Builders of packaging, printing and handling machines need a compact AC servo motor that indexes belts, rollers and pinions quickly and holds position under power. It bolts to an existing motor mount and runs from their existing 400 V three-phase servo drives. Belts load the shaft sideways all day, and the machines are wiped and hosed down. The drives hold the fuses and the stop circuit. The axes are horizontal, so no holding brake is needed.

The drives read a two-pole resolver, excited with 7 V at 10 kHz, and a KTY temperature sensor. The existing cables end in M23 plugs, six-pin for power and twelve-pin for signals, and come from the shaft side.

| Need | Target or limit |
|---|---|
| Torque at stall | 6 Nm lasting, 18 Nm for seconds |
| Speed and power | 5600 rpm, 1.47 kW lasting |
| Load on the shaft | 600 N at the middle of the shaft end, plus a 2 kg pulley |
| Bearing life at that load and full speed | 10,000 h |
| Rotor inertia | at most 4 kg·cm² |
| Length behind the mounting face | at most 215 mm |
| Height above the shaft axis | at most 105 mm |
| Mass | 4.7 kg |
| Surroundings | IP65, 40 °C, no forced cooling |
| Winding temperature | within class F |
| Mount | 100 mm square flange; pilot 95 j6, 3.5 mm high; four 9 mm holes on a 115 mm circle for M8 |
| Shaft end | 19 j6 × 40 mm, 6 mm key, M6 thread 16 mm deep |
| Volume | 4,000 a year |
| Factory cost | at most 260 euros |

# The design

**What the brief asks of the motor**

Two duties set the size. At stall the copper makes the heat; at 5600 rpm the iron does. Lasting power is 1.47 kW, so rated torque is 1470 / 586 rad/s = 2.5 Nm. The belt sets the front bearing and the shaft. The 18 Nm peak sets the keys and the grip on the stator.

**Torque from a 100 mm frame**

The stator is 92 mm across and 63 mm long, with a 53.6 mm bore. Stall torque asks a shear of 6 / (π × 0.0536² × 0.063 / 2) = 21 kPa at the bore, which magnets can give without a fan.

I weigh two windings. An overlapping one spans a pole, about 27 mm at mid-slot, and its ends must cross their neighbours. That costs length and copper. One coil round each of twelve teeth, facing eight poles, keeps the potted front end to 11 mm. A needle can wind it in a one-piece core, which also suits the cost aim. I take that.

Each coil has 42 turns of 0.85 mm wire, 0.21 ohm; four in series make a phase of 0.84 ohm. At 5.9 A the loss is 3 × 5.9² × 0.84 = 88 W cold and about 120 W hot. The back EMF is estimated at 358 V between lines at 5600 rpm, so 5.9 A gives √3 × 358 × 5.9 / 586 = 6.2 Nm cold. Hot magnets lose about 0.11% per kelvin: at 80 °C that leaves 5.8 Nm, just short, and 6 Nm would take about 6.1 A.

**Heat at full speed**

The iron sees 5600 / 60 × 4 = 373 Hz. If the body sheds 120 W, copper takes 120 × (2.5 / 6)² = 21 W and bearings and seal about 25 W, leaving 74 W for iron. I estimate 93 W for a common 0.5 mm electrical sheet, and 50 to 65 W for M270-35A at 0.35 mm. So the stack is 180 stamped, coated sheets, laser-welded along four grooves.

PPSU film lines the slots, PPSU wedges close them, and moulded PPS-GF40 insulators carry the coil ends. A ring board joins the coils, and filled epoxy carries heat out of them.

**A light, smooth rotor**

Three rings of eight NdFeB magnets, 4 mm thick, stand on cores 44 mm across. A 0.3 mm glass-epoxy band holds them and leaves a 0.5 mm gap. At 5600 rpm a 10.1 g magnet pulls with 0.0101 × 0.024 × 586² = 83 N. Eight of them put 8 × 83 / 2π = 106 N into the band over 21 mm, or 17 MPa.

Twelve slots and eight poles cog every 15 degrees. Three magnet sections set off by 5 degrees cancel the main part of it. Each sits on its own sintered core; all cores are alike, and each uses another of three keyways, so one press tool makes them all.

Inertia is estimated at 3.6 kg·cm². Steel balance rings and cores without their eight holes would bring it to about 4.0, the whole allowance. So the rings are aluminium and the cores are pierced.

**Carrying the belt**

The bearing centres are 113 mm apart, and the pull acts 45.5 mm before the front one. With the pulley's weight, the front bearing takes 620 × 158.5 / 113 = 870 N. A 6205, rated at about 14 kN, lasts (14 / 0.87)³ million turns, or some 12,000 h. A 6204 at 12.7 kN gives about 9,300 h, which is short. A 6202 at the rear carries 250 N.

The front bearing locates the rotor; the rear one floats under a wave spring of about 90 N. A retaining plate inside the housing, with screws outside the 52 mm bearing, could not pass the 53.6 mm stator bore. A turned 6061-T6 cap therefore clamps the bearing from the front, and also holds the shaft seal. Its flange is only 3.3 mm thick; M5 screws straight on it would hardly stretch, and would rely on threadlocker. So it has M4 screws on 8 mm sleeves, which grip 11.3 mm, and threadlocker only backs them.

The shaft is C45, turned and ground. At the 18.4 mm groove where the shaft end begins, the belt bends it with 600 × 20 / 612 = 20 MPa. Even tripled for the notch, that is 60 MPa, where C45 bears some 250 MPa in lasting reversed bending. The end key sees 18,000 / 9.5 / (26 × 2.5) = 29 MPa at peak torque.

**Three housings and two seams**

A block for the main housing alone would weigh 10 × 10 × 13 cm × 2.7 g = 3.5 kg, most of it to become chips. At 4,000 a year, A380 die castings with turned seats serve the cost aim better. They need draft, cored flutes for even walls, and stock only where a tool cuts.

One long rear casting would save a seam, but would bar the way to the resolver, which must be turned and clamped with the motor built. So a rear housing carries bearing and resolver, and a cover closes it. Four 165 mm M4 through bolts hold the rear housing to the main one; the cover has its own screws, so opening it leaves the bearing alone.

At each seam a bare metal land takes the screws' load and carries the earth. A 1 mm FKM gasket outside it is squeezed to 0.8 mm, whatever the screw torque.

The main housing is shrunk on the stator by 0.09 mm. Warmed by 80 K, aluminium outgrows steel by 11 × 10⁻⁶ × 80 × 92 = 0.08 mm. A tab on the stack in one flute, and retaining compound, therefore back up the shrink fit.

**Leads and plugs**

Both M23 receptacles sit on the front of a die-cast box above the rear housing. Their leads pass a bushed neck. The stator's leads end in two keyed headers on a plate inside the rear joint, so stator and box can be wired apart. Power leads are 1 mm², carrying 5.9 A at stall. Earth leads go to bare bosses in the rear housing and the box. The temperature sensor is sleeved all the way. The box lid is located by its screws alone: their 0.2 mm of play leaves 2 mm of the gasket's 2.2 mm land covered.

Bearings, seal, resolver, receptacles, magnets, keys, screws and their sleeves are bought.

**Order of building and service**

The wound, potted stator goes into the heated housing. The shrunk-in stack opens the rear spigot's seat by about 0.04 mm, which would set the rotor off centre. So that seat is left 0.1 mm small, and is turned to size only now, true to the front bearing's seat and with the stator covered. The stack has to pass the small seat on its way in, and is 0.09 + 0.1 = 0.19 mm too wide for it, or 0.24 mm at worst. The housing is therefore heated by 150 K, which opens it by 22 × 10⁻⁶ × 150 × 92 = 0.30 mm. The front bearing follows. The magnets pull hard, so the rotor is drawn in from behind between centres, guided by a mandrel in that bearing. Circlip, cap and rear housing follow, then header plate, resolver and wired box. Direct current through two phases locks the rotor while the resolver is turned to zero and clamped. Lid, cover and labels come last. For service, the cover opens the way to plugs and resolver.

Two sets of screws need their own tools. The receptacle screws stand 2.4 mm from the shells, and take a 2 mm hex blade 50 mm long. The box screws lie under the receptacles, and take a long 2.5 mm ball-ended key, leaned by 15 degrees.

**Check against the brief**

- Stall and peak torque: to be tested. I expect 5.8 Nm at 5.9 A with magnets at 80 °C, and 18 Nm at 20 A. The magnets' temperature has to be measured, and the rated current raised to suit, to about 6.1 A.
- 5600 rpm and 1.47 kW: to be tested. The back EMF leaves little of the 400 V, and the iron loss is an estimate.
- Shaft load: met, 60 MPa at the notch against some 250 MPa. Bearing life: met for fatigue, about 12,000 h against 10,000 h at the front bearing, the worse one; how long its grease lasts when hot is to be tested.
- Inertia: to be tested, estimated at 3.6 kg·cm².
- Length: met, 191.5 mm of 215 mm. Height: met, 91 mm of 105 mm.
- Mass: missed. I estimate 5.1 kg against 4.7; the torque needs this iron and copper, and the castings add the rest. Before release the buyer must accept 5.1 kg, or the motor must lose 0.4 kg.
- IP65: to be tested.
- Class F at 40 °C without a fan: to be tested. I expect about 67 K rise at stall on 5.9 A, or 72 K on 6.1 A; the class allows 105 K.
- Mount, shaft end, plugs, resolver and sensor: met as specified. The flange is 100 mm square, with a 95 j6 pilot 3.5 mm high and four 9 mm holes on 115 mm; the shaft end is 19 j6 × 40 mm, with a 6 mm key and M6 16 mm deep. The M23 receptacles have six and twelve pins and face the shaft side; the resolver has two poles, for 7 V at 10 kHz, and the sensor is a KTY84.
- Volume: not shown. Die castings, stampings and mouldings suit 4,000 a year, but the hours to wind, pot and build each motor have to be worked out.
- Cost: not costed; parts, tools and labour must be added up against the 260 euros before release. Die castings, needle winding, one core for three places, one insulator for both stator ends and one gasket for both seams serve it.

The mass stays open. The four castings weigh 1.3 kg together, so they alone would have to lose some 30%. How thin their walls can be, for the die and for the belt's pull, has to be worked out. The 0.4 kg has not been taken out of the model below.

design.py (build123d, millimetres) builds the pieces and their assembly, and ends with product, the parts list, where each made piece names the folder of its shop programs. Its other words: bodies: what moves as one, the first standing still; joins: how the copies of a body hold; joints: a tree, each at 0 in the pose drawn; flexible: thin and springy; cables: drawn only; order: each copy with the way it comes from, and how far; show: about six seconds of the product at work; stands: false if it is held, hung or bolted down; mounted: what a wall, door or bench holds; in_place: wound, tied or threaded where it sits; carries: the load of its use; yearly: how many are made in a year; spec: the ratings, loads, sizes and flows of such a product; drives: what moves each axis; tools: tool points with their payload; tolerances: datums, sizes and fits that matter, by piece. Part 1 of 2:

FILE: design.py
"""Brushless AC servo motor, 100 mm frame: 6 Nm at stall, 5600 rpm, 12 slots, 8 poles, resolver, IP65.

Pieces are drawn with z along the motor's axis, toward the rear, and y up. A station is a distance behind the flange face.
"""
from math import cos, radians, sin, sqrt, tan

from build123d import *


def polar(radius, angle):
    return radius * cos(radians(angle)), radius * sin(radians(angle))


def lean(depth, angle):
    """How far a drafted wall moves over its depth."""
    return depth * tan(radians(angle))


def turned(point, angle):
    return tuple(Vector(point).rotate(Axis.Z, angle))[:2]


def four(x, y):
    return [(x, y), (-x, y), (-x, -y), (x, -y)]


# Body
FRAME = 100
HALF = FRAME / 2
LENGTH = 191.5
SEAM, COVER_SEAM = 127, 175
BAND_FLAT, BAND, BAND_BEVEL, BAND_DRAFT = 29.7, 31.1, 1.4, 2  # half widths of the flat band on each side
CORNER_FRONT, CORNER, CORNER_REAR = 49, 50.5, 49.5  # the corner faces, from the axis
STEP_FRONT, STEP_REAR, STEP_RUN = 41.5, 148, 2
CORE_DRAFT, CAST_R = 1.5, 1
LEAD = 0.5  # lead-in chamfers
SLIP, COVER_SLIP, NECK_SLIP = 0.06, 0.15, 0.2  # clearance of spigots
REGISTER_SLIP = 0  # the rear housing's spigot centres the rotor; its seat is turned to size after the stack, which opens it by 0.04, is shrunk in
PRESS, CORE_PRESS = 0.04, 0.02  # interference of press fits; the sintered cores are keyed, and take a light one
SHRINK, RING_SHRINK = 0.09, 0.07  # of the aluminium housing and balance rings on steel, which must hold when hot

# Flange: IEC 60072 FF115, for four M8 bolts
FLANGE_T, FLANGE_CUT, FLANGE_BLEND, FLANGE_DRAFT = 10, 5, 2, 1
BOLT_CIRCLE, BOLT_HOLE = 115, 9
BOLTS = [polar(BOLT_CIRCLE / 2, 45 + 90 * i) for i in range(4)]
PILOT_D, PILOT_H = 95, 3.5
RECESS_D, RECESS_DRAFT, RECESS_FLOOR = 83.5, 3.5, 13.5
RIB_W, RIB_TIP_R, RIB_FOOT_R = 3, 40.3, 37.5
PLATE_L, PLATE_W, PLATE_T, PLATE_AT, PLATE_SINK = 68, 36, 0.2, 77.5, 0.3
LABEL_L, LABEL_W, LABEL_T, LABEL_AT, FILM_CORNER = 21, 11, 0.1, 138.5, 1.5

# Bearing cap
HUB_D, HUB_AT, HUB_HOLE, HUB_LIP = 48, 3.5, 26, 2
CAP_D, CAP_AT, CAP_SEAT = 74, 9.5, 13
CAP_BITE = 0.2  # the cap's flange stands off its seat, so that its spigot clamps the bearing
CAP_SCREWS = [polar(31, 45 + 90 * i) for i in range(4)]
CAP_SLEEVE = (4.5, 8, 8)  # bore, outside, length; under each screw's head, for a longer grip than the flange gives
SEAL_D, SEAL_W, SEAL_GRIP = 35, 7, 0.2  # DIN 3760 shaft seal

# Bearings: ISO 15 sizes as bore, outside, width
FRONT_BEARING, FRONT_BEARING_AT = (25, 52, 15), 18
REAR_BEARING, REAR_BEARING_AT = (15, 35, 11), 133
BEARING_GRIP, BEARING_PLAY = 0.005, 0.015  # k5 on the shaft, H7 in the housings
FRONT_SHOULDER = FRONT_BEARING_AT + FRONT_BEARING[2]
FRONT_WALL_END, FRONT_BOSS_D, FRONT_BOSS_END, FRONT_SHOULDER_D = 17, 59, 35, 46
FRONT_EAR_D, FRONT_EAR_END = 10, 30
SPRING_D, SPRING_W, SPRING_T, SPRING_GAP, SPRING_PRESS = 34.6, 3.4, 0.46, 1.6, 0.15
CIRCLIP_T, CIRCLIP_GROOVE_D, CIRCLIP_GROOVE_W = 1.2, 23.9, 1.3  # DIN 471, 25 x 1.2

# Joints between the housings. At the root of each spigot a bare, turned land seats on metal: it takes the screws' load, squares
# the housings and carries the earth. The gasket lies outside it and only seals; the land's height squeezes it by a fifth
SPIGOT_L, SPIGOT_BORE, SEAT_LEAD = 6.5, 88.4, 0.4
LAND_D, LAND_H, GASKET_T, GASKET_HOLE = 95, 0.8, 1, 4.3
MAIN_END = SEAM - LAND_H
CORD, GROOVE_DEPTH, GROOVE_W, GROOVE_AT = 1.5, 1.15, 2, 1.5  # O-rings of cap and box
TIE_SCREWS, COVER_SCREWS = four(25.6, 44.4), four(44.4, 25.6)
TIE_L, TIE_THREAD, TIE_PILOT, TIE_BOSS_D, HEAD_SINK, HEAD_SINK_D = 165, 20, 3.6, 8, 4.5, 7.3
DOWEL_D, DOWEL_L, DOWEL_DEPTH, DOWEL_XY = 3, 10, 6, (46.8, 15.5)

# Coring that keeps the castings' walls even
FLUTE_X, FLUTE_Y, FLUTE_R = (19.5, 29), (30, 47.9), 3  # at the rear joint
ROOM_DRAFT, ROOM_STOCK, ROOM_FLOOR, TIE_FLOOR, TIE_PILOT_END = 0.6, 0.2, 6.5, 13, 2.5
CUP_D, CUP_BEVEL, CUP_WEB = 85, 3.5, 10
POCKET, POCKET_R = [(16.5, 47.8), (29, 38.2), (29, 47.8)], 2
PITCH = {2.5: 0.45, 3: 0.5, 4: 0.7, 5: 0.8, 6: 1, 8: 1}
CLEARANCE = {3: 3.4, 4: 4.5, 5: 5.5}
THREAD_DEPTH = {2.5: 6.5, 3: 7, 4: 9.5, 5: 10.5, 6: 16}

# Stator
STATOR_D, STATOR_BORE, STACK_AT = 92, 53.6, 42.5
STACK, SHEET = 63, 0.35
SHEETS = round(STACK / SHEET)
STACK_END = STACK_AT + STACK
TEETH = 12
TOOTH_ANGLES = [-15 + 360 / TEETH * i for i in range(TEETH)]
HALF_SLOT = 180 / TEETH
TOOTH_W, SHOE_BACK, YOKE, SLOT_MOUTH, SLOT_R = 7, 27.9, 40.6, 3, 0.5
TAB_W, TAB_END, TAB_R, TAB_Y = 7.5, 44.5, 1, sum(FLUTE_X) / 2  # a tab in one flute clocks the stack and keys it
WELD_GROOVE_R, PEG_D, PEG_HOLE, PEG_L, PEG_AT = 1, 1.9, 2, 2.5, 42.4
LINER_T, LINER_OVER = 0.25, 2
WEDGE_T, WEDGE_OVER, WEDGE_EDGE, WEDGE_PLAY = 0.5, 4, 4.1, 0.05
SADDLE_H, SADDLE_R, INSULATOR_R, INSULATOR_DRAFT = 2.5, 1.5, 0.3, 0.5
INNER_CHEEK, OUTER_CHEEK, TERMINAL_BLOCK = (0.95, 11, 5.5), (1.4, 18, 10.5), (3.1, 10, 8)  # thick, wide, high
TURNS, WIRE_D, NEEDLE_LANE = 42, 0.85, 2.7  # half of a coil's section is copper; a needle of 2.1 passes mouth, cheeks and lane
COIL_X = (SHOE_BACK + LINER_T + WEDGE_T + WEDGE_PLAY, YOKE - LINER_T)
TERMINAL_D, TERMINAL_L, TERMINAL_GRIP, TERMINAL_PRESS, WRAP_H = 1.2, 8.5, 3.8, 0.08, 1.9
TERMINALS = [(42.1, -3), (42.1, 3)]  # start and finish of a coil
SENSOR_ANGLE, SENSOR_R, SENSOR_W, SENSOR_DEPTH, SENSOR_L = -60, 39.6, 3, 15, 31  # it stands in a slot, between two coils

# Ring board
BOARD_D, BOARD_BORE, BOARD_T, BOARD_AT = 88, 57, 1.6, STACK_END + OUTER_CHEEK[2]
BOARD_TOP = BOARD_AT + BOARD_T
BOARD_HOLE, SENSOR_NOTCH = 1.6, 4
POWER_LEAD, SIGNAL_LEAD = 1.8, 1  # ETFE wire of 1 and 0.14 mm2, for 600 V
PHASE_PADS = [polar(39, -23), polar(39, -32), polar(32, -37)]  # U, V, W

# Potting
POT_FRONT = [(STATOR_BORE / 2, 6.5), (30.5, 6.5), (40, 11), (44.4, 11), (44.4, 0)]  # radius, and height before the stack
POT_REAR_D, POT_END = 91.6, BOARD_TOP + 2.1

# Rotor
POLES, ROWS, SKEW = 8, 3, 5
POLE, ROW_L = 360 / POLES, STACK / ROWS
CORE_D, CORE_BORE, CORE_HOLE, CORE_RIB_W, CORE_RIB_H, CORE_R = 44, 26, 3.5, 1.7, 1, 0.3
CORE_HOLES = [polar((CORE_D + CORE_BORE) / 4, POLE * i) for i in range(POLES)]  # under the poles' middles, for low inertia
CORE_KEYWAYS = [POLE / 2 + (3 * POLE - SKEW) * (row - 1) for row in range(ROWS)]  # each row takes another, which sets the skew
MAGNET_T, MAGNET_EDGE, MAGNET_ARC = 4, 3.7, 40
ROTOR_D = CORE_D + 2 * MAGNET_T
BAND_T, RING_W = 0.3, 5

# Shaft end: 19 j6 x 40, DIN 6885 key, DIN 332 DR M6 centre hole
SHAFT_D, SHAFT_L = 19, 40
KEY_W, KEY_L, KEYWAY_DEPTH, KEY_GRIP = 6, 32, 3.5, 0.02  # keyway 6 P9
SMALL_KEY_W, CORE_KEY_L, RESOLVER_KEY_L, SMALL_KEYWAY_DEPTH, HUB_KEYWAY_DEPTH, HUB_KEY_PLAY = 3, 56, 10, 1.8, 1.4, 0.04  # DIN 6885
COLLAR_D, REAR_SHOULDER_D, RESOLVER_SHOULDER_D, SHAFT_END = 31, 20, 14, 183

# Resolver, size 15
RESOLVER_D, RESOLVER_BODY_D, RESOLVER_GAP_D, RESOLVER_BORE = 36.8, 33, 24, 9.52
RESOLVER_AT, RESOLVER_L, RESOLVER_FLANGE, RESOLVER_NOTCH = 154, 16, 8, 2.5
RESOLVER_SOCKET, RESOLVER_PLUG_H = (11, 4, 5), 3
CLAMP_ANGLES, CLAMP_R = (30, 150, 270), 30
CLAMP_T, CLAMP_W, CLAMP_REACH, CLAMP_CORNER = 0.8, 8, 13, 1.5
CLAMP_BITE = 0.25  # the resolver's flange stands proud of the posts, and bends each clamp so far: 70 N at 740 MPa

# Inside of the rear housing, from its own front face
REAR_L = COVER_SEAM - LAND_H - SEAM
WALL_AT, WALL_END = 2, 5.5
BOSS_D, BOSS_BORE, EAR_D, EAR_RIB, EARTH_D = 41.5, 29, 7, 2.5, 9
TIE_POCKET, COVER_POCKET = 38, 32
BOSS_END = RESOLVER_AT + RESOLVER_FLANGE - CLAMP_BITE - SEAM
SPRING_SEAT = REAR_BEARING_AT + REAR_BEARING[2] + SPRING_GAP - SEAM
ROOM_R, ROOM_END = 45.7, REAR_L - SPIGOT_L - 1
EARTH_XY, EARTH_END, EARTH_ANGLE = polar(36.5, 127), 22, 15
NECK_PAD_Y, NECK_PAD_W, NECK_PAD_END = 43.2, 24, 35

# Plug plate just inside the rear joint, over the window for the stator's leads; x points outward from the axis
PLUG_ANGLE, PLUG_PLATE_AT, PLUG_PLATE_T = -35, 160, 1.2
PLUG_PLATE, WINDOW = (27, 44.8, 61), (24, 42.5, 38)  # inner edge, outer radius, width
LEDGE_R, LEDGE_ANGLES = 41, (-40, 40)
PHASE_XY, PHASE_HEADER, PHASE_PITCH = (34.5, 6), (6.4, 13.8, 10.8), 4.2  # thick, wide, and how deep its plug goes
SENSOR_XY, SENSOR_HEADER, SENSOR_PITCH = (33.5, -12), (5.8, 7.4, 5), 2.5
HEADER_MOUTH, HEADER_TAIL, HEADER_EAR, HEADER_PLAY, KEYING_L, PLUG_H = 8, 10, 1.5, 0.1, 5, 6.5

# Connector box, from the middle of its front face's lower edge
BOX_AT, BOX_L, BOX_W, BOX_H, BOX_DRAFT = 138, 23, 61, 41, 1
FOOT_W, FOOT_H, FLARE_H = 47, 2.5, 7.5
PEDESTAL_AT, PEDESTAL_W, PEDESTAL_H = 132.3, 50, 8  # on the rear housing, before the box
BOX_SCREWS = [(-13, 4), (13, 4)]
BOX_SINK_D, BOX_SINK = 6, 3
BOX_WALL, BOX_FRONT, BOX_BOSS_D, BOX_BOSS_END = 3.5, 4, 6.5, 11
NECK_D, NECK_BORE, NECK_L, NECK_GROOVE_AT = 18, 12, 6.5, 2.5
BUSH_BORE, BUSH_GRIP, BUSH_L, BUSH_BARB, BUSH_FLANGE = 10.6, 10.6, 12, 0.35, (14, 0.8)
NECK_AT = BOX_AT + BOX_L / 2
BOX_EARTH_XY, BOX_EARTH_END, BOX_EARTH_THREAD, BOX_EARTH_ANGLE = (2, 26.3), 14.5, 8, 180
LID_T, LID_GASKET_T, LID_SQUEEZE, LID_INSET = 2, 1, 0.2, 1.3
LID_SCREWS = [(24.2, 34.8), (-24.2, 34.8), (-14, 6.2), (14, 6.2)]

# Receptacles: M23 x 1, on a 25 mm flange with holes on a 28 mm circle; z is 0 on the box
POWER_XY, SIGNAL_XY = (-15.5, 26.3), (15.5, 26.3)
M23, SOCKET_FLANGE, SOCKET_FLANGE_T, SOCKET_GASKET_T, SOCKET_SQUEEZE = 23, 25, 2.6, 0.5, 0.1
SOCKET_FACE = SOCKET_GASKET_T - SOCKET_SQUEEZE + SOCKET_FLANGE_T
SOCKET_HOLES = four(9.9, 9.9)
SOCKET_TAIL_D, SOCKET_TAIL_L, SOCKET_HOLE = 16, 8, 16.5  # the tail shrouds the contacts: 7.5 mm from them to the box
POWER_L, POWER_COLLAR, SIGNAL_L, SIGNAL_COLLAR, SOCKET_BORE, INSERT_DEPTH = 24.5, 6.5, 25, 15, 20, 10
POWER_PINS = {1: polar(5.8, 162), 2: polar(5.8, 234), 3: (0, 0), 4: polar(5.8, 306), 5: polar(5.8, 18), 6: polar(5.8, 90)}
SIGNAL_PINS = {**{1 + i: polar(6, 110 + 40 * i) for i in range(9)}, **{10 + i: polar(2.3, 90 + 120 * i) for i in range(3)}}
POWER_PIN_D, SIGNAL_PIN_D, PIN_TIP, PIN_END = 2, 1, 22.5, 5
PIN_COLLAR, PIN_COLLAR_L, EARTH_CELL = 0.5, 3, 4
SOCKET_SCREWS = [(x + u, y + v) for x, y in (POWER_XY, SIGNAL_XY) for u, v in SOCKET_HOLES]

# Rear cover, from its own front face
COVER_L, COVER_WALL, COVER_DRAFT, COVER_BLEND = LENGTH - COVER_SEAM, 3, 1, 1
COVER_SINK_D = 7.8  # the counterbores are cast and painted

ON_FLOOR = (Align.CENTER, Align.CENTER, Align.MIN)
OUTWARD = (Align.MIN, Align.CENTER)


def half_section(points):
    """A sketch of (radius, z) points, to be revolved."""
    with BuildSketch(Plane.XZ) as section:
        Polygon(*points, align=None)
    return section.sketch


def bore(points):
    """The half section of a room whose wall runs through the points."""
    return half_section([(0, points[0][1]), *points, (0, points[-1][1])])


def drill_depth(d, depth=None):
    return (depth or THREAD_DEPTH[d]) + 3 * PITCH[d]


def tapped_hole(d, depth=None):
    """A blind thread toward +z, with the core hole beyond it."""
    core, depth, deep = (d - PITCH[d]) / 2, depth or THREAD_DEPTH[d], drill_depth(d, depth)
    with BuildPart() as hole:
        revolve(half_section([(0, 0), (d / 2, 0), (d / 2, depth), (core, depth), (core, deep), (0, deep + lean(core, 20))]), Axis.Z)
    return hole.part


def post(d, z0, z1, draft=CORE_DRAFT):
    """A drafted boss that is d across at its free end z1."""
    with BuildPart() as boss:
        revolve(bore([(d / 2 + lean(abs(z1 - z0), draft), z0), (d / 2, z1)]), Axis.Z)
    return boss.part


def footed_post(d, z0, z1, draft=CORE_DRAFT):
    """A boss that blends into the wall at z0; its foot reaches a little into that wall."""
    root = d / 2 + lean(z1 - z0, draft)
    rim = root + CAST_R + 0.2
    with BuildSketch(Plane.XZ) as section:
        Polygon((0, z0 - 0.5), (rim, z0 - 0.5), (rim, z0), (root, z0), (d / 2, z1), (0, z1), align=None)
        fillet(section.vertices().sort_by_distance((root, z0))[0], CAST_R)
    with BuildPart() as boss:
        revolve(section.sketch, Axis.Z)
    return boss.part


def spigot(d, at, length, groove_at=GROOVE_AT, play=SLIP):
    """The outline of a spigot with its O-ring groove, from its shoulder to its tip."""
    r, root = (d - play) / 2, d / 2 - GROOVE_DEPTH
    steps = [(r, 0), (r, groove_at), (root, groove_at), (root, groove_at + GROOVE_W), (r, groove_at + GROOVE_W), (r, length - LEAD), (r - LEAD, length)]
    return [(radius, at + z) for radius, z in steps]


def body_outline(corner):
    """The section of the body: four flat bands, and between them corner faces at that distance from the axis."""
    top, slope = HALF - BAND_BEVEL, tan(radians(BAND_DRAFT))
    root = (corner * sqrt(2) - BAND - slope * top) / (1 - slope)
    eighth = [(HALF, BAND_FLAT), (top, BAND), (root, corner * sqrt(2) - root)]
    quarter = eighth + [(y, x) for x, y in reversed(eighth)]
    with BuildSketch() as outline:
        Polygon(*[Vector(p).rotate(Axis.Z, 90 * i) for i in range(4) for p in quarter], align=None)
    return outline.sketch


def body(stations):
    """A length of the body through (corner distance, z) stations."""
    start, end = stations[0][1], stations[-1][1]
    diagonal = Plane((0, 0, 0), x_dir=(1, 1, 0), z_dir=(1, -1, 0))
    with BuildPart() as skin:
        extrude(body_outline(CORNER_FRONT - 1).moved(Pos(Z=start)), end - start)
        for turn in (0, 90, 180, 270):
            with BuildSketch(diagonal.rotated((0, 0, turn))):
                Polygon((BAND, start), *stations, (BAND, end), align=None)
            extrude(amount=10, both=True)
    return skin.part


FRONT_SEAT_R, REAR_SEAT_R = (FRONT_BEARING[1] + BEARING_PLAY) / 2, (REAR_BEARING[1] + BEARING_PLAY) / 2
FRONT_BORE = [(FRONT_SEAT_R + LEAD, CAP_SEAT), (FRONT_SEAT_R, CAP_SEAT + 2 * LEAD), (FRONT_SEAT_R, FRONT_SHOULDER),
              (FRONT_SHOULDER_D / 2, FRONT_SHOULDER), (FRONT_SHOULDER_D / 2, FRONT_BOSS_END)]
STATOR_SEAT = [(STATOR_D / 2, STACK_AT), (STATOR_D / 2, MAIN_END - 2 * LEAD), (STATOR_D / 2 + SEAT_LEAD, MAIN_END)]
PILOT = [(PILOT_D / 2 - LEAD, -PILOT_H), (PILOT_D / 2, LEAD - PILOT_H), (PILOT_D / 2, 0)]


def flange_back(front=0):
    """The flange thins outward, so that the die's slides draw off it."""
    return bore([(FRAME, front), *[(r, FLANGE_T + lean(BOLT_CIRCLE / 2 - r, FLANGE_DRAFT)) for r in (FRAME, BAND)]])


def fixing_hole(front=0):
    """Cast to size, within H14, which keeps the flange's corners as thin as they can be."""
    return post(BOLT_HOLE, front, FLANGE_T + 0.2, 0.9)


def corner_planes(z, across):
    """Planes at z that take a shape from the right corner of the top band to the corners of the top and bottom bands, or of the two side bands."""
    turns = (90, 270) if across else (0, 180)
    return [Plane((0, 0, z), x_dir=(*polar(hand, turn), 0), z_dir=(0, 0, hand)) for turn in turns for hand in (1, -1)]


def stator_room(end=MAIN_END):
    """The room as cast: round, with a flute in each band's corners. Four flutes lead the housing screws to their holes."""
    def inset(z):
        return lean(MAIN_END - z, ROOM_DRAFT)
    with BuildPart() as room:
        revolve(bore([(STATOR_D / 2 - ROOM_STOCK - inset(z), z) for z in (ROOM_FLOOR, end)]), Axis.Z)
        beside_boss = TIE_SCREWS[0][1] - TIE_BOSS_D / 2 + inset(ROOM_FLOOR)
        for across, top, floor, mouth in ((True, FLUTE_Y[1], ROOM_FLOOR, end), (False, FLUTE_Y[1], TIE_FLOOR, end), (False, beside_boss, ROOM_FLOOR, TIE_FLOOR)):
            for planes in zip(corner_planes(floor, across), corner_planes(mouth, across)):
                for plane in planes:
                    step = inset(plane.origin.Z)
                    with BuildSketch(plane):
                        with Locations((sum(FLUTE_X) / 2, (FLUTE_Y[0] + top) / 2)):
                            RectangleRounded(FLUTE_X[1] - FLUTE_X[0] - 2 * step, top - FLUTE_Y[0] - 2 * step, FLUTE_R - step)
                loft(ruled=True)
    return room.part


def flange_outline():
    with BuildSketch() as flange:
        Rectangle(FRAME, FRAME)
        chamfer(flange.vertices(), FLANGE_CUT)
        fillet(flange.vertices(), FLANGE_BLEND)
    return flange.sketch


def corner_pockets(depth, across, start=0):
    """Four cored pockets in the corners of two bands, open toward the front."""
    with BuildSketch() as mouth:
        Polygon(*POCKET, align=None)
        fillet(mouth.vertices(), POCKET_R)
    with BuildPart() as pockets:
        for planes in zip(corner_planes(start, across), corner_planes(depth, across)):
            loft([plane * offset(mouth.sketch, -lean(plane.origin.Z + 1, 1), mode=Mode.PRIVATE) for plane in planes], ruled=True)
    return pockets.part


def make_main_housing():
    recess_foot = RECESS_D / 2 - lean(RECESS_FLOOR + PILOT_H, RECESS_DRAFT)
    with BuildPart() as housing:
        extrude(flange_outline(), FLANGE_T + 1)
        revolve(flange_back(), Axis.Z, mode=Mode.INTERSECT)
        add(body([(CORNER_FRONT, 0), (CORNER_FRONT, STEP_FRONT), (CORNER, STEP_FRONT + STEP_RUN), (CORNER, MAIN_END)]))
        revolve(bore(PILOT), Axis.Z)
        # Stator room, the cup round the front recess with its four webs, and the bearing boss
        add(stator_room(), mode=Mode.SUBTRACT)
        revolve(bore(STATOR_SEAT), Axis.Z, mode=Mode.SUBTRACT)
        revolve(bore([(CUP_D / 2 + 0.5, ROOM_FLOOR), (CUP_D / 2, FRONT_WALL_END - CUP_BEVEL), (CUP_D / 2 - CUP_BEVEL, FRONT_WALL_END)]), Axis.Z)
        for turn in (0, 90):
            with BuildSketch(Plane.XY.offset(ROOM_FLOOR).rotated((0, 0, turn))):
                Rectangle(STATOR_D + 2, CUP_WEB)
            extrude(amount=FRONT_WALL_END - ROOM_FLOOR, taper=2 * CORE_DRAFT)
        add(footed_post(FRONT_BOSS_D, FRONT_WALL_END, FRONT_BOSS_END))
        with Locations(*CAP_SCREWS):
            add(footed_post(FRONT_EAR_D, FRONT_WALL_END, FRONT_EAR_END))
        # Front recess, with the cap's seat and four ribs
        revolve(bore([(RECESS_D / 2, -PILOT_H), (recess_foot, RECESS_FLOOR - 1), (recess_foot - 1, RECESS_FLOOR), (CAP_D / 2, RECESS_FLOOR), (CAP_D / 2 - LEAD, CAP_SEAT)]), Axis.Z, mode=Mode.SUBTRACT)
        for turn in (0, 90, 180, 270):
            for z, tip, width in ((-PILOT_H, RIB_TIP_R, RIB_W), (RECESS_FLOOR, RIB_FOOT_R, RIB_W + 2 * lean(RECESS_FLOOR + PILOT_H, CORE_DRAFT))):
                with BuildSketch(Plane.XY.offset(z).rotated((0, 0, turn))):
                    with Locations((tip, 0)):
                        Rectangle(RECESS_D / 2 + 1 - tip, width, align=(Align.MIN, Align.CENTER))
            loft(ruled=True)
        revolve(bore(FRONT_BORE), Axis.Z, mode=Mode.SUBTRACT)
        # Recess for the rating plate
        with BuildSketch(Plane((-HALF, 0, PLATE_AT), x_dir=(0, 0, 1), z_dir=(1, 0, 0))):
            RectangleRounded(PLATE_L + 1, PLATE_W + 1, FILM_CORNER + 0.5)
        extrude(amount=PLATE_SINK, mode=Mode.SUBTRACT)
        with Locations(*BOLTS):
            add(fixing_hole(), mode=Mode.SUBTRACT)
        with Locations(*[Pos(x, y, CAP_SEAT) for x, y in CAP_SCREWS]):
            add(tapped_hole(4), mode=Mode.SUBTRACT)
        with Locations(*TIE_SCREWS):
            add(post(TIE_PILOT, TIE_FLOOR, TIE_PILOT_END, 0.6), mode=Mode.SUBTRACT)
        with Locations((*DOWEL_XY, MAIN_END)):
            Hole(DOWEL_D / 2, DOWEL_DEPTH)
    return housing.part


CAP_L = FRONT_BEARING_AT - HUB_AT
CAP_FLANGE = (CAP_AT - HUB_AT, CAP_SEAT - CAP_BITE - HUB_AT)
CAP_FRONT = [(HUB_D / 2 - LEAD, 0), (HUB_D / 2, LEAD), (HUB_D / 2, CAP_FLANGE[0]), (CAP_D / 2 - LEAD, CAP_FLANGE[0]), (CAP_D / 2, CAP_FLANGE[0] + LEAD)]
CAP_BACK = [(CAP_D / 2, CAP_FLANGE[1]), *spigot(FRONT_BEARING[1], CAP_FLANGE[1], CAP_L - CAP_FLANGE[1])]
CAP_INSIDE = [(FRONT_SHOULDER_D / 2, CAP_L), (FRONT_SHOULDER_D / 2, HUB_LIP + SEAL_W + 1.5), (SEAL_D / 2 + LEAD, HUB_LIP + SEAL_W + 1.5),
              (SEAL_D / 2, HUB_LIP + SEAL_W + 0.3), (SEAL_D / 2, HUB_LIP), (HUB_HOLE / 2, HUB_LIP), (HUB_HOLE / 2, 0)]


def make_bearing_cap():
    with BuildPart() as cap:
        revolve(half_section(CAP_FRONT + CAP_BACK + CAP_INSIDE), Axis.Z)
        with Locations(*CAP_SCREWS):
            Hole(CLEARANCE[4] / 2, CAP_L)
    return cap.part


def housing_spigot(play):
    """It points to the front; the outline runs from its tip over the land to the gasket's face."""
    r = (STATOR_D - play) / 2
    return [(r - LEAD, -SPIGOT_L), (r, LEAD - SPIGOT_L), (r, -LAND_H), (LAND_D / 2, -LAND_H), (LAND_D / 2, 0)]


REAR_BORE = [(REAR_SEAT_R + LEAD, WALL_AT), (REAR_SEAT_R, WALL_AT + 2 * LEAD), (REAR_SEAT_R, SPRING_SEAT), (BOSS_BORE / 2, SPRING_SEAT),
             (BOSS_BORE / 2, RESOLVER_AT - SEAM)]
RESOLVER_SEAT = [((RESOLVER_D + SLIP) / 2, RESOLVER_AT - SEAM), ((RESOLVER_D + SLIP) / 2, BOSS_END - LEAD), ((RESOLVER_D + SLIP) / 2 + LEAD, BOSS_END)]
COVER_SEAT = [(ROOM_R, ROOM_END), (STATOR_D / 2, ROOM_END), (STATOR_D / 2, REAR_L - 2 * LEAD), (STATOR_D / 2 + SEAT_LEAD, REAR_L)]
CLAMP_SCREWS = [polar(CLAMP_R, angle) for angle in CLAMP_ANGLES]
PLATE_SCREWS = [polar(LEDGE_R, PLUG_ANGLE + angle) for angle in LEDGE_ANGLES]
LEDGE_END = PLUG_PLATE_AT - SEAM


def segment(inner, radius, width, corner):
    """The part of a circle beyond x = inner, cut to a width."""
    with BuildSketch() as outline:
        Circle(radius)
        with Locations((inner, 0)):
            Rectangle(radius, width, align=OUTWARD, mode=Mode.INTERSECT)
        fillet(outline.vertices().filter_by(lambda v: abs(v.Y) > 1), corner)
    return outline.sketch


def ledge():
    """A round-nosed rib on the wall, along x, for one screw of the plug plate."""
    with BuildPart() as rib:
        with BuildSketch(Plane.XY.offset(LEDGE_END)):
            with Locations((LEDGE_R, 0)):
                Circle(EAR_D / 2)
                Rectangle(STATOR_D / 2 - LEDGE_R, EAR_D, align=OUTWARD)
        extrude(amount=WALL_END - LEDGE_END, taper=-1)
    return rib.part


def neck_pad():
    """A flat inside the top wall, which lengthens the bore for the box's neck."""
    with BuildPart() as pad:
        for z in (WALL_END, NECK_PAD_END):
            inset = lean(z - WALL_END, CORE_DRAFT)
            with BuildSketch(Plane.XY.offset(z)):
                with Locations((0, NECK_PAD_Y + inset)):
                    Rectangle(NECK_PAD_W - 2 * inset, HALF - NECK_PAD_Y - 2, align=(Align.CENTER, Align.MIN))
        loft(ruled=True)
    return pad.part


def pedestal(stock=0):
    """Its back is milled upright; stock is what the casting has there."""
    with BuildPart() as lug:
        for height, back in ((0, stock), (PEDESTAL_H, stock / 2)):
            inset = lean(height, CORE_DRAFT)
            with BuildSketch(Plane((0, HALF + height, BOX_AT - SEAM + back), x_dir=(1, 0, 0), z_dir=(0, 1, 0))) as outline:
                Rectangle(PEDESTAL_W - 2 * inset, BOX_AT - PEDESTAL_AT + back - inset, align=(Align.CENTER, Align.MIN))
                fillet(outline.vertices().group_by(Axis.Y)[-1], 1)
        loft(ruled=True)
    return lug.part


def cored_screw_hole(start, end, sink_d=HEAD_SINK_D):
    """For an M4 socket screw whose head is sunk in the face at z = end."""
    with BuildPart() as hole:
        add(post(CLEARANCE[4] - 0.1, start, end - HEAD_SINK))
        add(post(sink_d, end, end - HEAD_SINK, 2 * CORE_DRAFT))
    return hole.part


def make_rear_housing():
    front_foot = SPIGOT_BORE / 2 - lean(WALL_AT + SPIGOT_L, 3 * CORE_DRAFT)
    room_foot = ROOM_R - lean(ROOM_END - WALL_END, CORE_DRAFT)
    with BuildPart() as housing:
        add(body([(CORNER, 0), (CORNER, STEP_REAR - SEAM), (CORNER_REAR, STEP_REAR + STEP_RUN - SEAM), (CORNER_REAR, REAR_L)]))
        revolve(bore(housing_spigot(REGISTER_SLIP)), Axis.Z)
        revolve(bore([(SPIGOT_BORE / 2, -SPIGOT_L), (front_foot, WALL_AT)]), Axis.Z, mode=Mode.SUBTRACT)
        revolve(bore([(room_foot - 1.5, WALL_END), (room_foot, WALL_END + 1.5), *COVER_SEAT]), Axis.Z, mode=Mode.SUBTRACT)
        # Boss for bearing and resolver, ribbed posts for the clamps, and the earth boss, whose face is milled and left bare
        add(footed_post(BOSS_D, WALL_END, BOSS_END))
        with Locations(*CLAMP_SCREWS):
            add(footed_post(EAR_D, WALL_END, BOSS_END, 1))
        with BuildSketch(Plane.XY.offset(BOSS_END - 3)):
            with PolarLocations(BOSS_D / 2 - 1, len(CLAMP_ANGLES), CLAMP_ANGLES[0]):
                Rectangle(CLAMP_R - BOSS_D / 2, EAR_RIB, align=OUTWARD)
        extrude(amount=WALL_END + 3 - BOSS_END, taper=-1)
        with Locations(EARTH_XY):
            add(footed_post(EARTH_D, WALL_END, EARTH_END, 1))
        revolve(bore(REAR_BORE + RESOLVER_SEAT), Axis.Z, mode=Mode.SUBTRACT)
        # Pad under the box's neck, ledges for the plug plate, and the window for the stator's leads
        add(neck_pad())
        with Locations(*[Rot(Z=PLUG_ANGLE + angle) for angle in LEDGE_ANGLES]):
            add(ledge())
        extrude(segment(*WINDOW, 3).moved(Pos(Z=WALL_END) * Rot(Z=PLUG_ANGLE)), WALL_AT - WALL_END, taper=3, mode=Mode.SUBTRACT)
        # Pedestal that the box is screwed to
        add(pedestal())
        for d, depth in ((CLEARANCE[3], BOX_AT - PEDESTAL_AT), (BOX_SINK_D, BOX_SINK)):
            with BuildSketch(Plane.XY.offset(PEDESTAL_AT - SEAM)):
                with Locations(*[(x, HALF + y) for x, y in BOX_SCREWS]):
                    Circle(d / 2)
            extrude(amount=depth, mode=Mode.SUBTRACT)
        with Locations(Plane((0, HALF, NECK_AT - SEAM), z_dir=(0, 1, 0))):
            Cylinder(NECK_D / 2, HALF - NECK_PAD_Y + 1, align=(Align.CENTER, Align.CENTER, Align.MAX), mode=Mode.SUBTRACT)
            Cone(NECK_D / 2, NECK_D / 2 + LEAD, LEAD, align=(Align.CENTER, Align.CENTER, Align.MAX), mode=Mode.SUBTRACT)
        add([corner_pockets(TIE_POCKET, False), corner_pockets(COVER_POCKET, True)], mode=Mode.SUBTRACT)
        with Locations(*TIE_SCREWS):
            add(cored_screw_hole(TIE_POCKET, REAR_L), mode=Mode.SUBTRACT)
        with Locations(*[Pos(x, y, z) * Rot(X=180) for (x, y), z in [*[(xy, REAR_L) for xy in COVER_SCREWS], (EARTH_XY, EARTH_END)]]):
            add(tapped_hole(4), mode=Mode.SUBTRACT)
        with Locations(*[Pos(x, y, z) * Rot(X=180) for places, z in ((CLAMP_SCREWS, BOSS_END), (PLATE_SCREWS, LEDGE_END)) for x, y in places]):
            add(tapped_hole(3), mode=Mode.SUBTRACT)
        with Locations(DOWEL_XY):
            Hole((DOWEL_D + 0.1) / 2, DOWEL_DEPTH)
    return housing.part


def cover_skin():
    with BuildPart() as skin:
        extrude(body_outline(CORNER_REAR), COVER_L, taper=COVER_DRAFT)
        fillet(skin.faces().sort_by(Axis.Z)[-1].edges(), COVER_BLEND)
    return skin.part


def make_rear_cover():
    floor = COVER_L - COVER_WALL
    foot = SPIGOT_BORE / 2 - lean(floor + SPIGOT_L, CORE_DRAFT)
    with BuildPart() as cover:
        add(cover_skin())
        revolve(bore(housing_spigot(COVER_SLIP)), Axis.Z)
        revolve(bore([(SPIGOT_BORE / 2, -SPIGOT_L), (foot, floor - 1.5), (foot - 1.5, floor)]), Axis.Z, mode=Mode.SUBTRACT)
        add(corner_pockets(floor, False), mode=Mode.SUBTRACT)
        with Locations(*COVER_SCREWS):
            add(cored_screw_hole(0, COVER_L, COVER_SINK_D), mode=Mode.SUBTRACT)
    return cover.part


def housing_gasket_outline():
    """The land centres it, and the dowel clocks it."""
    with BuildSketch() as outline:
        add(body_outline(CORNER_REAR))
        Circle(LAND_D / 2 + 0.2, mode=Mode.SUBTRACT)
        with Locations(*TIE_SCREWS, *COVER_SCREWS):
            Circle(GASKET_HOLE / 2, mode=Mode.SUBTRACT)
        with Locations((DOWEL_XY[0] - DOWEL_D / 2, DOWEL_XY[1])):
            SlotOverall(2 * DOWEL_D, DOWEL_D, mode=Mode.SUBTRACT)
    return outline.sketch


def make_housing_gasket():
    with BuildPart() as gasket:
        extrude(housing_gasket_outline(), GASKET_T)
    return gasket.part


def box_outline(inset=0, foot=0, radius=1):
    """The box as seen along the axis: it flares out from its foot."""
    side, neck, shift = BOX_W / 2 - inset, FOOT_W / 2 - inset, inset / 2
    right = [(neck, foot), (neck, max(FOOT_H + shift, foot)), (side, FLARE_H + shift), (side, BOX_H - inset)]
    if foot > FOOT_H:
        right = right[1:]
    with BuildSketch() as outline:
        Polygon(*right, *[(-x, y) for x, y in reversed(right)], align=None)
        fillet([v for v in outline.vertices() if v.Y > FLARE_H - 1], radius)
    return outline.sketch


def box_room():
    with BuildPart() as room:
        walls = {z: BOX_WALL + lean(BOX_L - z, CORE_DRAFT) for z in (BOX_FRONT, BOX_L)}
        loft([box_outline(wall, wall, 2.5).moved(Pos(Z=z)) for z, wall in walls.items()], ruled=True)
    return room.part


NECK = spigot(NECK_D, 0, NECK_L, NECK_GROOVE_AT, NECK_SLIP)
NECK_PLANE = Plane((0, 0, BOX_L / 2), x_dir=(1, 0, 0), z_dir=(0, -1, 0))


def make_connector_box():
    with BuildPart() as box:
        loft([box_outline(lean(BOX_L, BOX_DRAFT)), box_outline().moved(Pos(Z=BOX_L))], ruled=True)
        chamfer([e for e in box.faces().sort_by(Axis.Z)[0].edges() if e.center().Y > FLARE_H], 0.5)
        add(box_room(), mode=Mode.SUBTRACT)
        with Locations(*SOCKET_SCREWS, *[(x, y + 0.5) for x, y in BOX_SCREWS]):
            add(post(BOX_BOSS_D, BOX_FRONT, BOX_BOSS_END))
        with Locations(*LID_SCREWS):
            add(post(BOX_BOSS_D + 1, BOX_FRONT, BOX_L))
        with Locations(BOX_EARTH_XY):
            add(post(EARTH_D, BOX_FRONT, BOX_EARTH_END))
        revolve(bore(NECK).moved(NECK_PLANE.location), Axis(NECK_PLANE.origin, NECK_PLANE.z_dir))
        with Locations(NECK_PLANE.offset(NECK_L)):
            Hole(NECK_BORE / 2, NECK_L + BOX_WALL + 1)
        with Locations(POWER_XY, SIGNAL_XY):
            add(post(SOCKET_HOLE, BOX_L, 0), mode=Mode.SUBTRACT)
        with Locations(*SOCKET_SCREWS):
            add(tapped_hole(2.5), mode=Mode.SUBTRACT)
        with Locations(*BOX_SCREWS, *[Pos(x, y, BOX_L) * Rot(X=180) for x, y in LID_SCREWS]):
            add(tapped_hole(3), mode=Mode.SUBTRACT)
        with Locations(Pos(*BOX_EARTH_XY, BOX_EARTH_END) * Rot(X=180)):
            add(tapped_hole(4, BOX_EARTH_THREAD), mode=Mode.SUBTRACT)
    return box.part


def make_lead_bush():
    """It lines the neck, so that the leads don't chafe; four barbed fingers snap over the box's floor."""
    flange_d, flange_t = BUSH_FLANGE
    ri, r = BUSH_BORE / 2, NECK_BORE / 2 - 0.05
    with BuildPart() as bush:
        revolve(half_section([(ri, flange_t), (flange_d / 2, flange_t), (flange_d / 2, 0), (r, 0), (r, -BUSH_GRIP), (NECK_BORE / 2 + BUSH_BARB, -BUSH_GRIP),
                              (r - 0.2, -BUSH_L), (ri, -BUSH_L)]), Axis.Z)
        with Locations((0, 0, -BUSH_L)), PolarLocations(r, 4, 45):
            Box(3, 0.8, 2 * BUSH_L / 3, align=ON_FLOOR, mode=Mode.SUBTRACT)
    return bush.part


def lid_outline():
    with BuildSketch() as outline:
        add(box_outline(LID_INSET, LID_INSET, 2))
        with Locations(*LID_SCREWS):
            Circle(CLEARANCE[3] / 2, mode=Mode.SUBTRACT)
    return outline.sketch


def make_box_lid():
    with BuildPart() as lid:
        extrude(lid_outline(), LID_T)
    return lid.part


def make_lid_gasket():
    with BuildPart() as gasket:
        extrude(lid_outline(), LID_GASKET_T)
    return gasket.part


def make_film(length, width, thickness):
    with BuildPart() as film:
        with BuildSketch():
            RectangleRounded(length, width, FILM_CORNER)
        extrude(amount=thickness)
    return film.part


def make_rating_plate():
    return make_film(PLATE_L, PLATE_W, PLATE_T)


def make_approval_label():
    return make_film(LABEL_L, LABEL_W, LABEL_T)


def in_slot(x, y):
    """A point beside a tooth that lies along x, seen from the slot next to it."""
    return turned((x, y), -HALF_SLOT)


def beside_tooth(x, gap):
    """How far from a tooth's axis a gap in the middle of the slot begins."""
    return lean(x, HALF_SLOT) - gap / 2 / cos(radians(HALF_SLOT))


def both_sides(points, x):
    """A line along one side of a slot, across its middle level with x on the teeth, and back along the other side."""
    return [*points, (x / cos(radians(HALF_SLOT)), 0), *[(u, -v) for u, v in reversed(points)]]


MOUTH_Y = beside_tooth(SHOE_BACK, SLOT_MOUTH)
SLOT = both_sides([(STATOR_BORE / 2 - 1, -SLOT_MOUTH / 2), in_slot(SHOE_BACK, MOUTH_Y), in_slot(SHOE_BACK, TOOTH_W / 2), in_slot(YOKE, TOOTH_W / 2)], YOKE)
SLOT_ANGLES = [angle + HALF_SLOT for angle in TOOTH_ANGLES]
WELD_ANGLES = TOOTH_ANGLES[::3]


def rounded_in_slot(y):
    """All corners of a slot are rounded but those of its mouth."""
    return abs(abs(y) - SLOT_MOUTH / 2) > 0.1


def make_lamination():
    with BuildSketch() as slot:
        Polygon(*SLOT, align=None)
        fillet([v for v in slot.vertices() if rounded_in_slot(v.Y)], SLOT_R)
    with BuildPart() as lamination:
        with BuildSketch():
            Circle((STATOR_D + SHRINK) / 2)
            with Locations((TAB_END, TAB_Y)):
                RectangleRounded(TAB_END / 2, TAB_W, TAB_R, align=(Align.MAX, Align.CENTER))
            Circle(STATOR_BORE / 2, mode=Mode.SUBTRACT)
            with PolarLocations(0, TEETH, SLOT_ANGLES[0]):
                add(slot.sketch, mode=Mode.SUBTRACT)
            with Locations(*[polar(PEG_AT, angle) for angle in TOOTH_ANGLES]):
                Circle(PEG_HOLE / 2, mode=Mode.SUBTRACT)
            with Locations(*[polar(STATOR_D / 2, angle) for angle in WELD_ANGLES]):
                Circle(WELD_GROOVE_R, mode=Mode.SUBTRACT)
        extrude(amount=SHEET)
    return lamination.part


def liner_side(inset):
    """The corners of a line that follows the slot's walls; the lips end at the mouth, and leave it clear."""
    wall = TOOTH_W / 2 + inset
    return both_sides([in_slot(SHOE_BACK + inset, MOUTH_Y), in_slot(SHOE_BACK + inset, wall), in_slot(YOKE - inset, wall)], YOKE - inset)


def make_slot_liner():
    """Creased film."""
    outer, inner = liner_side(0), liner_side(LINER_T)
    with BuildPart() as liner:
        with BuildSketch():
            with BuildLine():
                FilletPolyline(*outer, radius=SLOT_R)
                FilletPolyline(*inner, radius=SLOT_R - LINER_T)
                Line(outer[0], inner[0])
                Line(outer[-1], inner[-1])
            make_face()
        extrude(amount=STACK + 2 * LINER_OVER, dir=(0, 0, 1))
    return liner.part


LANE_END = (COIL_X[1] - lean(NEEDLE_LANE / 2, HALF_SLOT) * cos(radians(HALF_SLOT))) / cos(radians(HALF_SLOT))
WEB_Y = NEEDLE_LANE / 2 - WEDGE_T


def make_slot_wedge():
    """Pushed in after winding. Its head laps both lips of the liner and shuts the slot; its web parts the two phases, and lies to one side to leave room for the sensor."""
    under, over = SHOE_BACK + LINER_T, SHOE_BACK + LINER_T + WEDGE_T
    root = in_slot(over - WEDGE_T / 2, beside_tooth(over, NEEDLE_LANE))[0]
    with BuildPart() as wedge:
        with BuildSketch() as section:
            Polygon(*both_sides([in_slot(over, WEDGE_EDGE)], over), *both_sides([in_slot(under, WEDGE_EDGE)], under)[::-1], align=None)
            with Locations((root, WEB_Y)):
                Rectangle(LANE_END - root, WEDGE_T, align=(Align.MIN, Align.MIN))
            fillet(section.vertices(), 0.15)
        extrude(amount=STACK + 2 * WEDGE_OVER, dir=(0, 0, 1))
    return wedge.part


def make_tooth_insulator():
    """It sits on the end of a tooth that lies along x. The coil is wound between its cheeks; the ring board rests on the outer one, over the block for the terminal pins."""
    inner, guide = SHOE_BACK - INNER_CHEEK[0], (COIL_X[0] - SHOE_BACK + INNER_CHEEK[0] - INSULATOR_R, TOOTH_W - 2 * SADDLE_R - 1, INNER_CHEEK[2])
    with BuildPart() as insulator:
        for x, (thick, wide, high) in ((inner, INNER_CHEEK), (inner, guide), (YOKE, OUTER_CHEEK), (YOKE, TERMINAL_BLOCK)):
            with BuildSketch():
                with Locations((x, 0)):
                    Rectangle(thick, wide, align=OUTWARD)
            extrude(amount=high, taper=INSULATOR_DRAFT)
        with Locations((YOKE, 0, TERMINAL_BLOCK[2])):
            Box(2 * TERMINAL_BLOCK[0], TERMINAL_BLOCK[1] - 0.6, OUTER_CHEEK[2], align=ON_FLOOR, mode=Mode.SUBTRACT)
        with BuildSketch(Plane.YZ.offset(inner + INNER_CHEEK[0] / 2)) as saddle:
            Rectangle(TOOTH_W, SADDLE_H, align=(Align.CENTER, Align.MIN))
            fillet(saddle.vertices().group_by(Axis.Y)[-1], SADDLE_R)
        extrude(amount=YOKE - inner)
        fillet([e for e in insulator.edges() if e.is_interior], INSULATOR_R)
        with Locations(*[(x, y, TERMINAL_BLOCK[2]) for x, y in TERMINALS]):
            Cylinder((TERMINAL_D - TERMINAL_PRESS) / 2, TERMINAL_GRIP, align=(Align.CENTER, Align.CENTER, Align.MAX), mode=Mode.SUBTRACT)
        with Locations((PEG_AT, 0)):
            Cone(PEG_D / 2 - 0.05, PEG_D / 2, PEG_L, align=(Align.CENTER, Align.CENTER, Align.MAX))
    return insulator.part


def make_terminal_pin():
    """Its points lead it into the insulator, and the ring board onto it."""
    r = TERMINAL_D / 2
    with BuildPart() as pin:
        revolve(bore([(r / 3, 0), (r, LEAD), (r, TERMINAL_L - LEAD), (r / 3, TERMINAL_L)]), Axis.Z)
    return pin.part


def coil_outside():
    """The turns' envelope, and both ends, each wrapped twice round its pin."""
    wrap_at = STACK / 2 + TERMINAL_BLOCK[2] + 0.1
    with BuildPart() as coil:
        for x in COIL_X:
            build = beside_tooth(x, NEEDLE_LANE) - TOOTH_W / 2 - LINER_T
            with BuildSketch(Plane.YZ.offset(x)):
                RectangleRounded(2 * beside_tooth(x, NEEDLE_LANE), STACK + 2 * (SADDLE_H + build), build + SADDLE_H - LINER_OVER)
        loft(ruled=True)
        for x, y in TERMINALS:
            with Locations((x, y, wrap_at)):
                Cylinder(TERMINAL_D / 2 + WIRE_D, WRAP_H, align=ON_FLOOR)
            with Locations(Plane((x - 1, y, wrap_at + WRAP_H / 2), z_dir=(-3, 0, -2))):
                Cylinder(WIRE_D / 2, 4.5, align=ON_FLOOR)
    return coil.part


def make_coil():
    """It is wound round a tooth that lies along x; z is 0 at the middle of the stack."""
    with BuildPart() as coil:
        add(coil_outside())
        with BuildSketch(Plane.YZ):
            RectangleRounded(TOOTH_W + 2 * LINER_T, STACK + 2 * SADDLE_H, SADDLE_H - LINER_OVER)
        extrude(amount=YOKE, mode=Mode.SUBTRACT)
        chamfer(coil.faces().filter_by(Plane.YZ).sort_by(Axis.X)[-1].inner_wires()[0].edges(), INSULATOR_R)
        with Locations(*TERMINALS):
            Hole(TERMINAL_D / 2 + 0.03, STACK)
    return coil.part


TERMINAL_PLACES = [[turned(xy, angle) for xy in TERMINALS] for angle in TOOTH_ANGLES]

SENSOR_PLACE = Rot(Z=SENSOR_ANGLE) * Pos(SENSOR_R, -WEDGE_T / 2)


def sensor_notch():
    with BuildSketch() as notch:
        with Locations(SENSOR_PLACE * Pos(-SENSOR_NOTCH / 2, 0)):
            SlotOverall(3 * SENSOR_NOTCH, SENSOR_NOTCH, align=OUTWARD)
    return notch.sketch


def make_ring_board():
    """It joins the coils. The temperature circuit stays off it: the sensor's sleeves pass through a notch, which also clocks the board."""
    with BuildPart() as board:
        with BuildSketch():
            Circle(BOARD_D / 2)
            Circle(BOARD_BORE / 2, mode=Mode.SUBTRACT)
            add(sensor_notch(), mode=Mode.SUBTRACT)
            with Locations(*sum(TERMINAL_PLACES, []), *PHASE_PADS):
                Circle(BOARD_HOLE / 2, mode=Mode.SUBTRACT)
        extrude(amount=BOARD_T)
    return board.part


def make_temperature_sensor():
    """The element is at z = 0; its two sleeves run on, unbroken, out of the potting."""
    with BuildPart() as sensor:
        with BuildSketch():
            SlotOverall(SENSOR_W, NEEDLE_LANE - WEDGE_T)
        extrude(amount=SENSOR_L)
    return sensor.part


def make_potting():
    """Cast under vacuum in a mould with a mandrel, round coil ends, pins and board and through the slots; z is the station."""
    r = STATOR_BORE / 2
    with BuildPart() as cell:
        with Locations((0, 0, STACK_AT + STACK / 2)):
            add(coil_outside())
        with Locations(*[(x, y, STACK_END + TERMINAL_BLOCK[2]) for x, y in TERMINALS]):
            Cylinder(TERMINAL_D / 2, TERMINAL_L - TERMINAL_GRIP, align=ON_FLOOR)
    with BuildPart() as potting:
        with BuildSketch(Plane.XY.offset(STACK_AT)):
            with PolarLocations(r - 1, TEETH, SLOT_ANGLES[0]):
                Rectangle(LANE_END - r + 1, NEEDLE_LANE, align=OUTWARD)
            Circle(r, mode=Mode.SUBTRACT)
        extrude(amount=STACK)
        revolve(half_section([*[(radius, STACK_AT - height) for radius, height in POT_FRONT], (r, STACK_AT)]), Axis.Z)
        revolve(half_section([(r, STACK_END), (POT_REAR_D / 2, STACK_END), (POT_REAR_D / 2, POT_END), (r, POT_END)]), Axis.Z)
        for piece, angles, places in ((cell.part, TOOTH_ANGLES, [Pos()]), (make_tooth_insulator(), TOOTH_ANGLES, [Pos(Z=STACK_AT) * Rot(X=180), Pos(Z=STACK_END)]),
                                      (make_slot_liner(), SLOT_ANGLES, [Pos(Z=STACK_AT - LINER_OVER)]), (make_slot_wedge(), SLOT_ANGLES, [Pos(Z=STACK_AT - WEDGE_OVER)])):
            with Locations(*[Rot(Z=angle) * place for angle in angles for place in places]):
                add(piece, mode=Mode.SUBTRACT)
        with Locations((0, 0, BOARD_AT)):
            add(make_tube(BOARD_BORE, BOARD_D, BOARD_T), mode=Mode.SUBTRACT)
        with Locations(SENSOR_PLACE * Pos(Z=STACK_END - SENSOR_DEPTH)):
            add(make_temperature_sensor(), mode=Mode.SUBTRACT)
        with Locations(*[(x, y, BOARD_TOP) for x, y in PHASE_PADS]):
            Cylinder(POWER_LEAD / 2, POT_END - BOARD_TOP, align=ON_FLOOR, mode=Mode.SUBTRACT)
    return potting.solids().sort_by(SortBy.VOLUME)[-1]


def plug_plate_outline():
    with BuildSketch() as outline:
        add(segment(*PLUG_PLATE, 2))
        for xy, (thick, wide, _) in ((PHASE_XY, PHASE_HEADER), (SENSOR_XY, SENSOR_HEADER)):
            with Locations(xy):
                Rectangle(thick + 2 * HEADER_PLAY, wide + 2 * (HEADER_EAR + HEADER_PLAY), mode=Mode.SUBTRACT)
        with Locations(*[polar(LEDGE_R, angle) for angle in LEDGE_ANGLES]):
            Circle(CLEARANCE[3] / 2, mode=Mode.SUBTRACT)
    return outline.sketch


def make_plug_plate():
    with BuildPart() as plate:
        extrude(plug_plate_outline(), PLUG_PLATE_T)
    return plate.part


def make_header(size):
    """A shrouded header on crimped leads; a slot in one wall keys its plug. Its flange lies under the plate at z = 0, and two ears snap over it."""
    thick, wide, depth = size
    inside, outside, catch = wide / 2 + HEADER_EAR - 0.7, wide / 2 + HEADER_EAR, PLUG_PLATE_T + HEADER_PLAY
    with BuildPart() as header:
        with Locations((0, 0, -HEADER_TAIL)):
            Box(thick, wide, HEADER_TAIL + HEADER_MOUTH, align=ON_FLOOR)
        with Locations((0, 0, -1.2)):
            Box(thick + 2, wide, 1.2, align=ON_FLOOR)
        with BuildSketch(Plane.YZ):
            Polygon((wide / 2, -HEADER_TAIL), (outside, -HEADER_TAIL), (outside, catch), (outside + 0.5, catch), (outside - 0.2, catch + 2), (inside, catch + 2),
                    (inside, 1.5 - HEADER_TAIL), (wide / 2, 1.5 - HEADER_TAIL), align=None)
            mirror(about=Plane.YZ)
        extrude(amount=thick / 4, both=True)
        with Locations((0, 0, HEADER_MOUTH - depth)):
            Box(thick - 1.6, wide - 1.6, depth, align=ON_FLOOR, mode=Mode.SUBTRACT)
        with Locations((thick / 2, 0, HEADER_MOUTH - KEYING_L)):
            Box(2, 2, KEYING_L, align=ON_FLOOR, mode=Mode.SUBTRACT)
    return header.part


def make_plug(size):
    thick, wide, depth = size
    with BuildPart() as plug:
        with Locations((0, 0, HEADER_MOUTH - depth)):
            Box(thick - 1.6 + PRESS, wide - 1.6, depth, align=ON_FLOOR)
        with Locations((thick / 2 - 0.5, 0, HEADER_MOUTH - KEYING_L)):
            Box(1, 1.8, KEYING_L, align=ON_FLOOR)
        with Locations((0, 0, HEADER_MOUTH)):
            Box(thick, wide, PLUG_H, align=ON_FLOOR)
    return plug.part


CORE_SEAT = (STACK_AT - RING_W, STACK_END + RING_W)
NUT_D, NUT_WASHER, RESOLVER_END = 8, (8.4, 16, 1.6), RESOLVER_AT + RESOLVER_L
_end, _front, _rear = SHAFT_D / 2, (FRONT_BEARING[0] + BEARING_GRIP) / 2, (REAR_BEARING[0] + BEARING_GRIP) / 2
_core, _resolver = (CORE_BORE + CORE_PRESS) / 2, (RESOLVER_BORE - 0.02) / 2
GROUND_RADII = (_end, _front, _core, _rear, _resolver)
SHAFT_FRONT = [(_end - 0.8, -SHAFT_L), (_end, 0.8 - SHAFT_L), (_end, 0), (_front - 0.6, 0), (_front, 1.5), (_front, FRONT_SHOULDER),
               (COLLAR_D / 2, FRONT_SHOULDER), (COLLAR_D / 2, CORE_SEAT[0])]
SHAFT_REAR = [(_core, CORE_SEAT[0]), (_core, CORE_SEAT[1]), (_core - LEAD, CORE_SEAT[1] + 3 * LEAD), (REAR_SHOULDER_D / 2, CORE_SEAT[1] + 3 * LEAD),
              (REAR_SHOULDER_D / 2, REAR_BEARING_AT), (_rear, REAR_BEARING_AT), (_rear, REAR_BEARING_AT + REAR_BEARING[2]),
              (RESOLVER_SHOULDER_D / 2, REAR_BEARING_AT + REAR_BEARING[2] + 3 * LEAD), (RESOLVER_SHOULDER_D / 2, RESOLVER_AT), (_resolver, RESOLVER_AT),
              (_resolver, RESOLVER_END - 3), (_resolver - LEAD, RESOLVER_END - 2.5), (NUT_D / 2, RESOLVER_END - 2.25), (NUT_D / 2, SHAFT_END - 0.7), (NUT_D / 2 - 0.7, SHAFT_END)]
# Grooves as root diameter, start, width: four grinding reliefs, the circlip's groove and the thread's relief
SHAFT_GROOVES = [(SHAFT_D - 0.6, -2, 2), (CIRCLIP_GROOVE_D, FRONT_BEARING_AT - CIRCLIP_GROOVE_W, CIRCLIP_GROOVE_W), (FRONT_BEARING[0] - 0.6, FRONT_SHOULDER - 2, 2),
                 (CORE_BORE - 0.6, CORE_SEAT[0], 1.3), (REAR_BEARING[0] - 0.6, REAR_BEARING_AT, 2), (6.5, RESOLVER_END - 2.5, 2)]
CENTRE_SINK_D, REAR_CENTRE_D = 8, 3
# Keys as width, length, depth in the shaft, radius of the seat, station: shaft end, rotor cores and resolver, all on one side
KEYS = [(KEY_W, KEY_L, KEYWAY_DEPTH, _end, -SHAFT_L / 2), (SMALL_KEY_W, CORE_KEY_L, SMALL_KEYWAY_DEPTH, _core, STACK_AT + STACK / 2),
        (SMALL_KEY_W, RESOLVER_KEY_L, SMALL_KEYWAY_DEPTH, _resolver, RESOLVER_AT + 1.5 + RESOLVER_KEY_L / 2)]
KEYWAYS = [Plane((r - depth, 0, z), x_dir=(0, 0, 1), z_dir=(1, 0, 0)) for _, _, depth, r, z in KEYS]


def make_shaft():
    with BuildPart() as shaft:
        revolve(bore(SHAFT_FRONT + SHAFT_REAR), Axis.Z)
        for d, z, width in SHAFT_GROOVES:
            revolve(half_section([(d / 2, z), (COLLAR_D, z), (COLLAR_D, z + width), (d / 2, z + width)]), Axis.Z, mode=Mode.SUBTRACT)
        with Locations((0, 0, -SHAFT_L)):
            add(tapped_hole(6), mode=Mode.SUBTRACT)
            Cone(CENTRE_SINK_D / 2, 0, CENTRE_SINK_D / 2 / tan(radians(30)), align=ON_FLOOR, mode=Mode.SUBTRACT)
        with Locations(Pos(Z=SHAFT_END) * Rot(X=180)):
            Cone(REAR_CENTRE_D / 2, 0, REAR_CENTRE_D / 2 / tan(radians(30)), align=ON_FLOOR, mode=Mode.SUBTRACT)
        for floor, (width, length, *_) in zip(KEYWAYS, KEYS):
            with BuildSketch(floor):
                SlotOverall(length, width - KEY_GRIP)
            extrude(amount=width, mode=Mode.SUBTRACT)
    return shaft.part


def make_key(width, length):
    with BuildPart() as key:
        with BuildSketch():
            SlotOverall(length, width)
        extrude(amount=width)
    return key.part


def hub_keyway(bore_d):
    """For a small key, toward +x."""
    with BuildSketch() as keyway:
        Rectangle(bore_d / 2 + HUB_KEYWAY_DEPTH, SMALL_KEY_W + HUB_KEY_PLAY, align=OUTWARD)
        fillet(keyway.vertices().group_by(Axis.X)[-1], 0.2)
    return keyway.sketch


def bush(outside, inside, length):
    """The half section of a ring that is pressed on the rotor's seat."""
    r, ri = outside / 2, inside / 2
    return [(ri + LEAD, 0), (r - 0.3, 0), (r, 0.3), (r, length - 0.3), (r - 0.3, length), (ri + LEAD, length), (ri, length - LEAD), (ri, LEAD)]


RING_D, RING_BORE = ROTOR_D - 0.1, CORE_BORE + CORE_PRESS - RING_SHRINK


def core_outline():
    """A rib stands between each two magnets."""
    with BuildSketch() as outline:
        Circle(CORE_D / 2)
        with PolarLocations(CORE_D / 2, POLES, POLE / 2):
            Rectangle(2 * CORE_RIB_H, CORE_RIB_W)
        fillet(outline.vertices().filter_by(lambda v: abs(v.Y) > 1), CORE_R)
    return outline.sketch
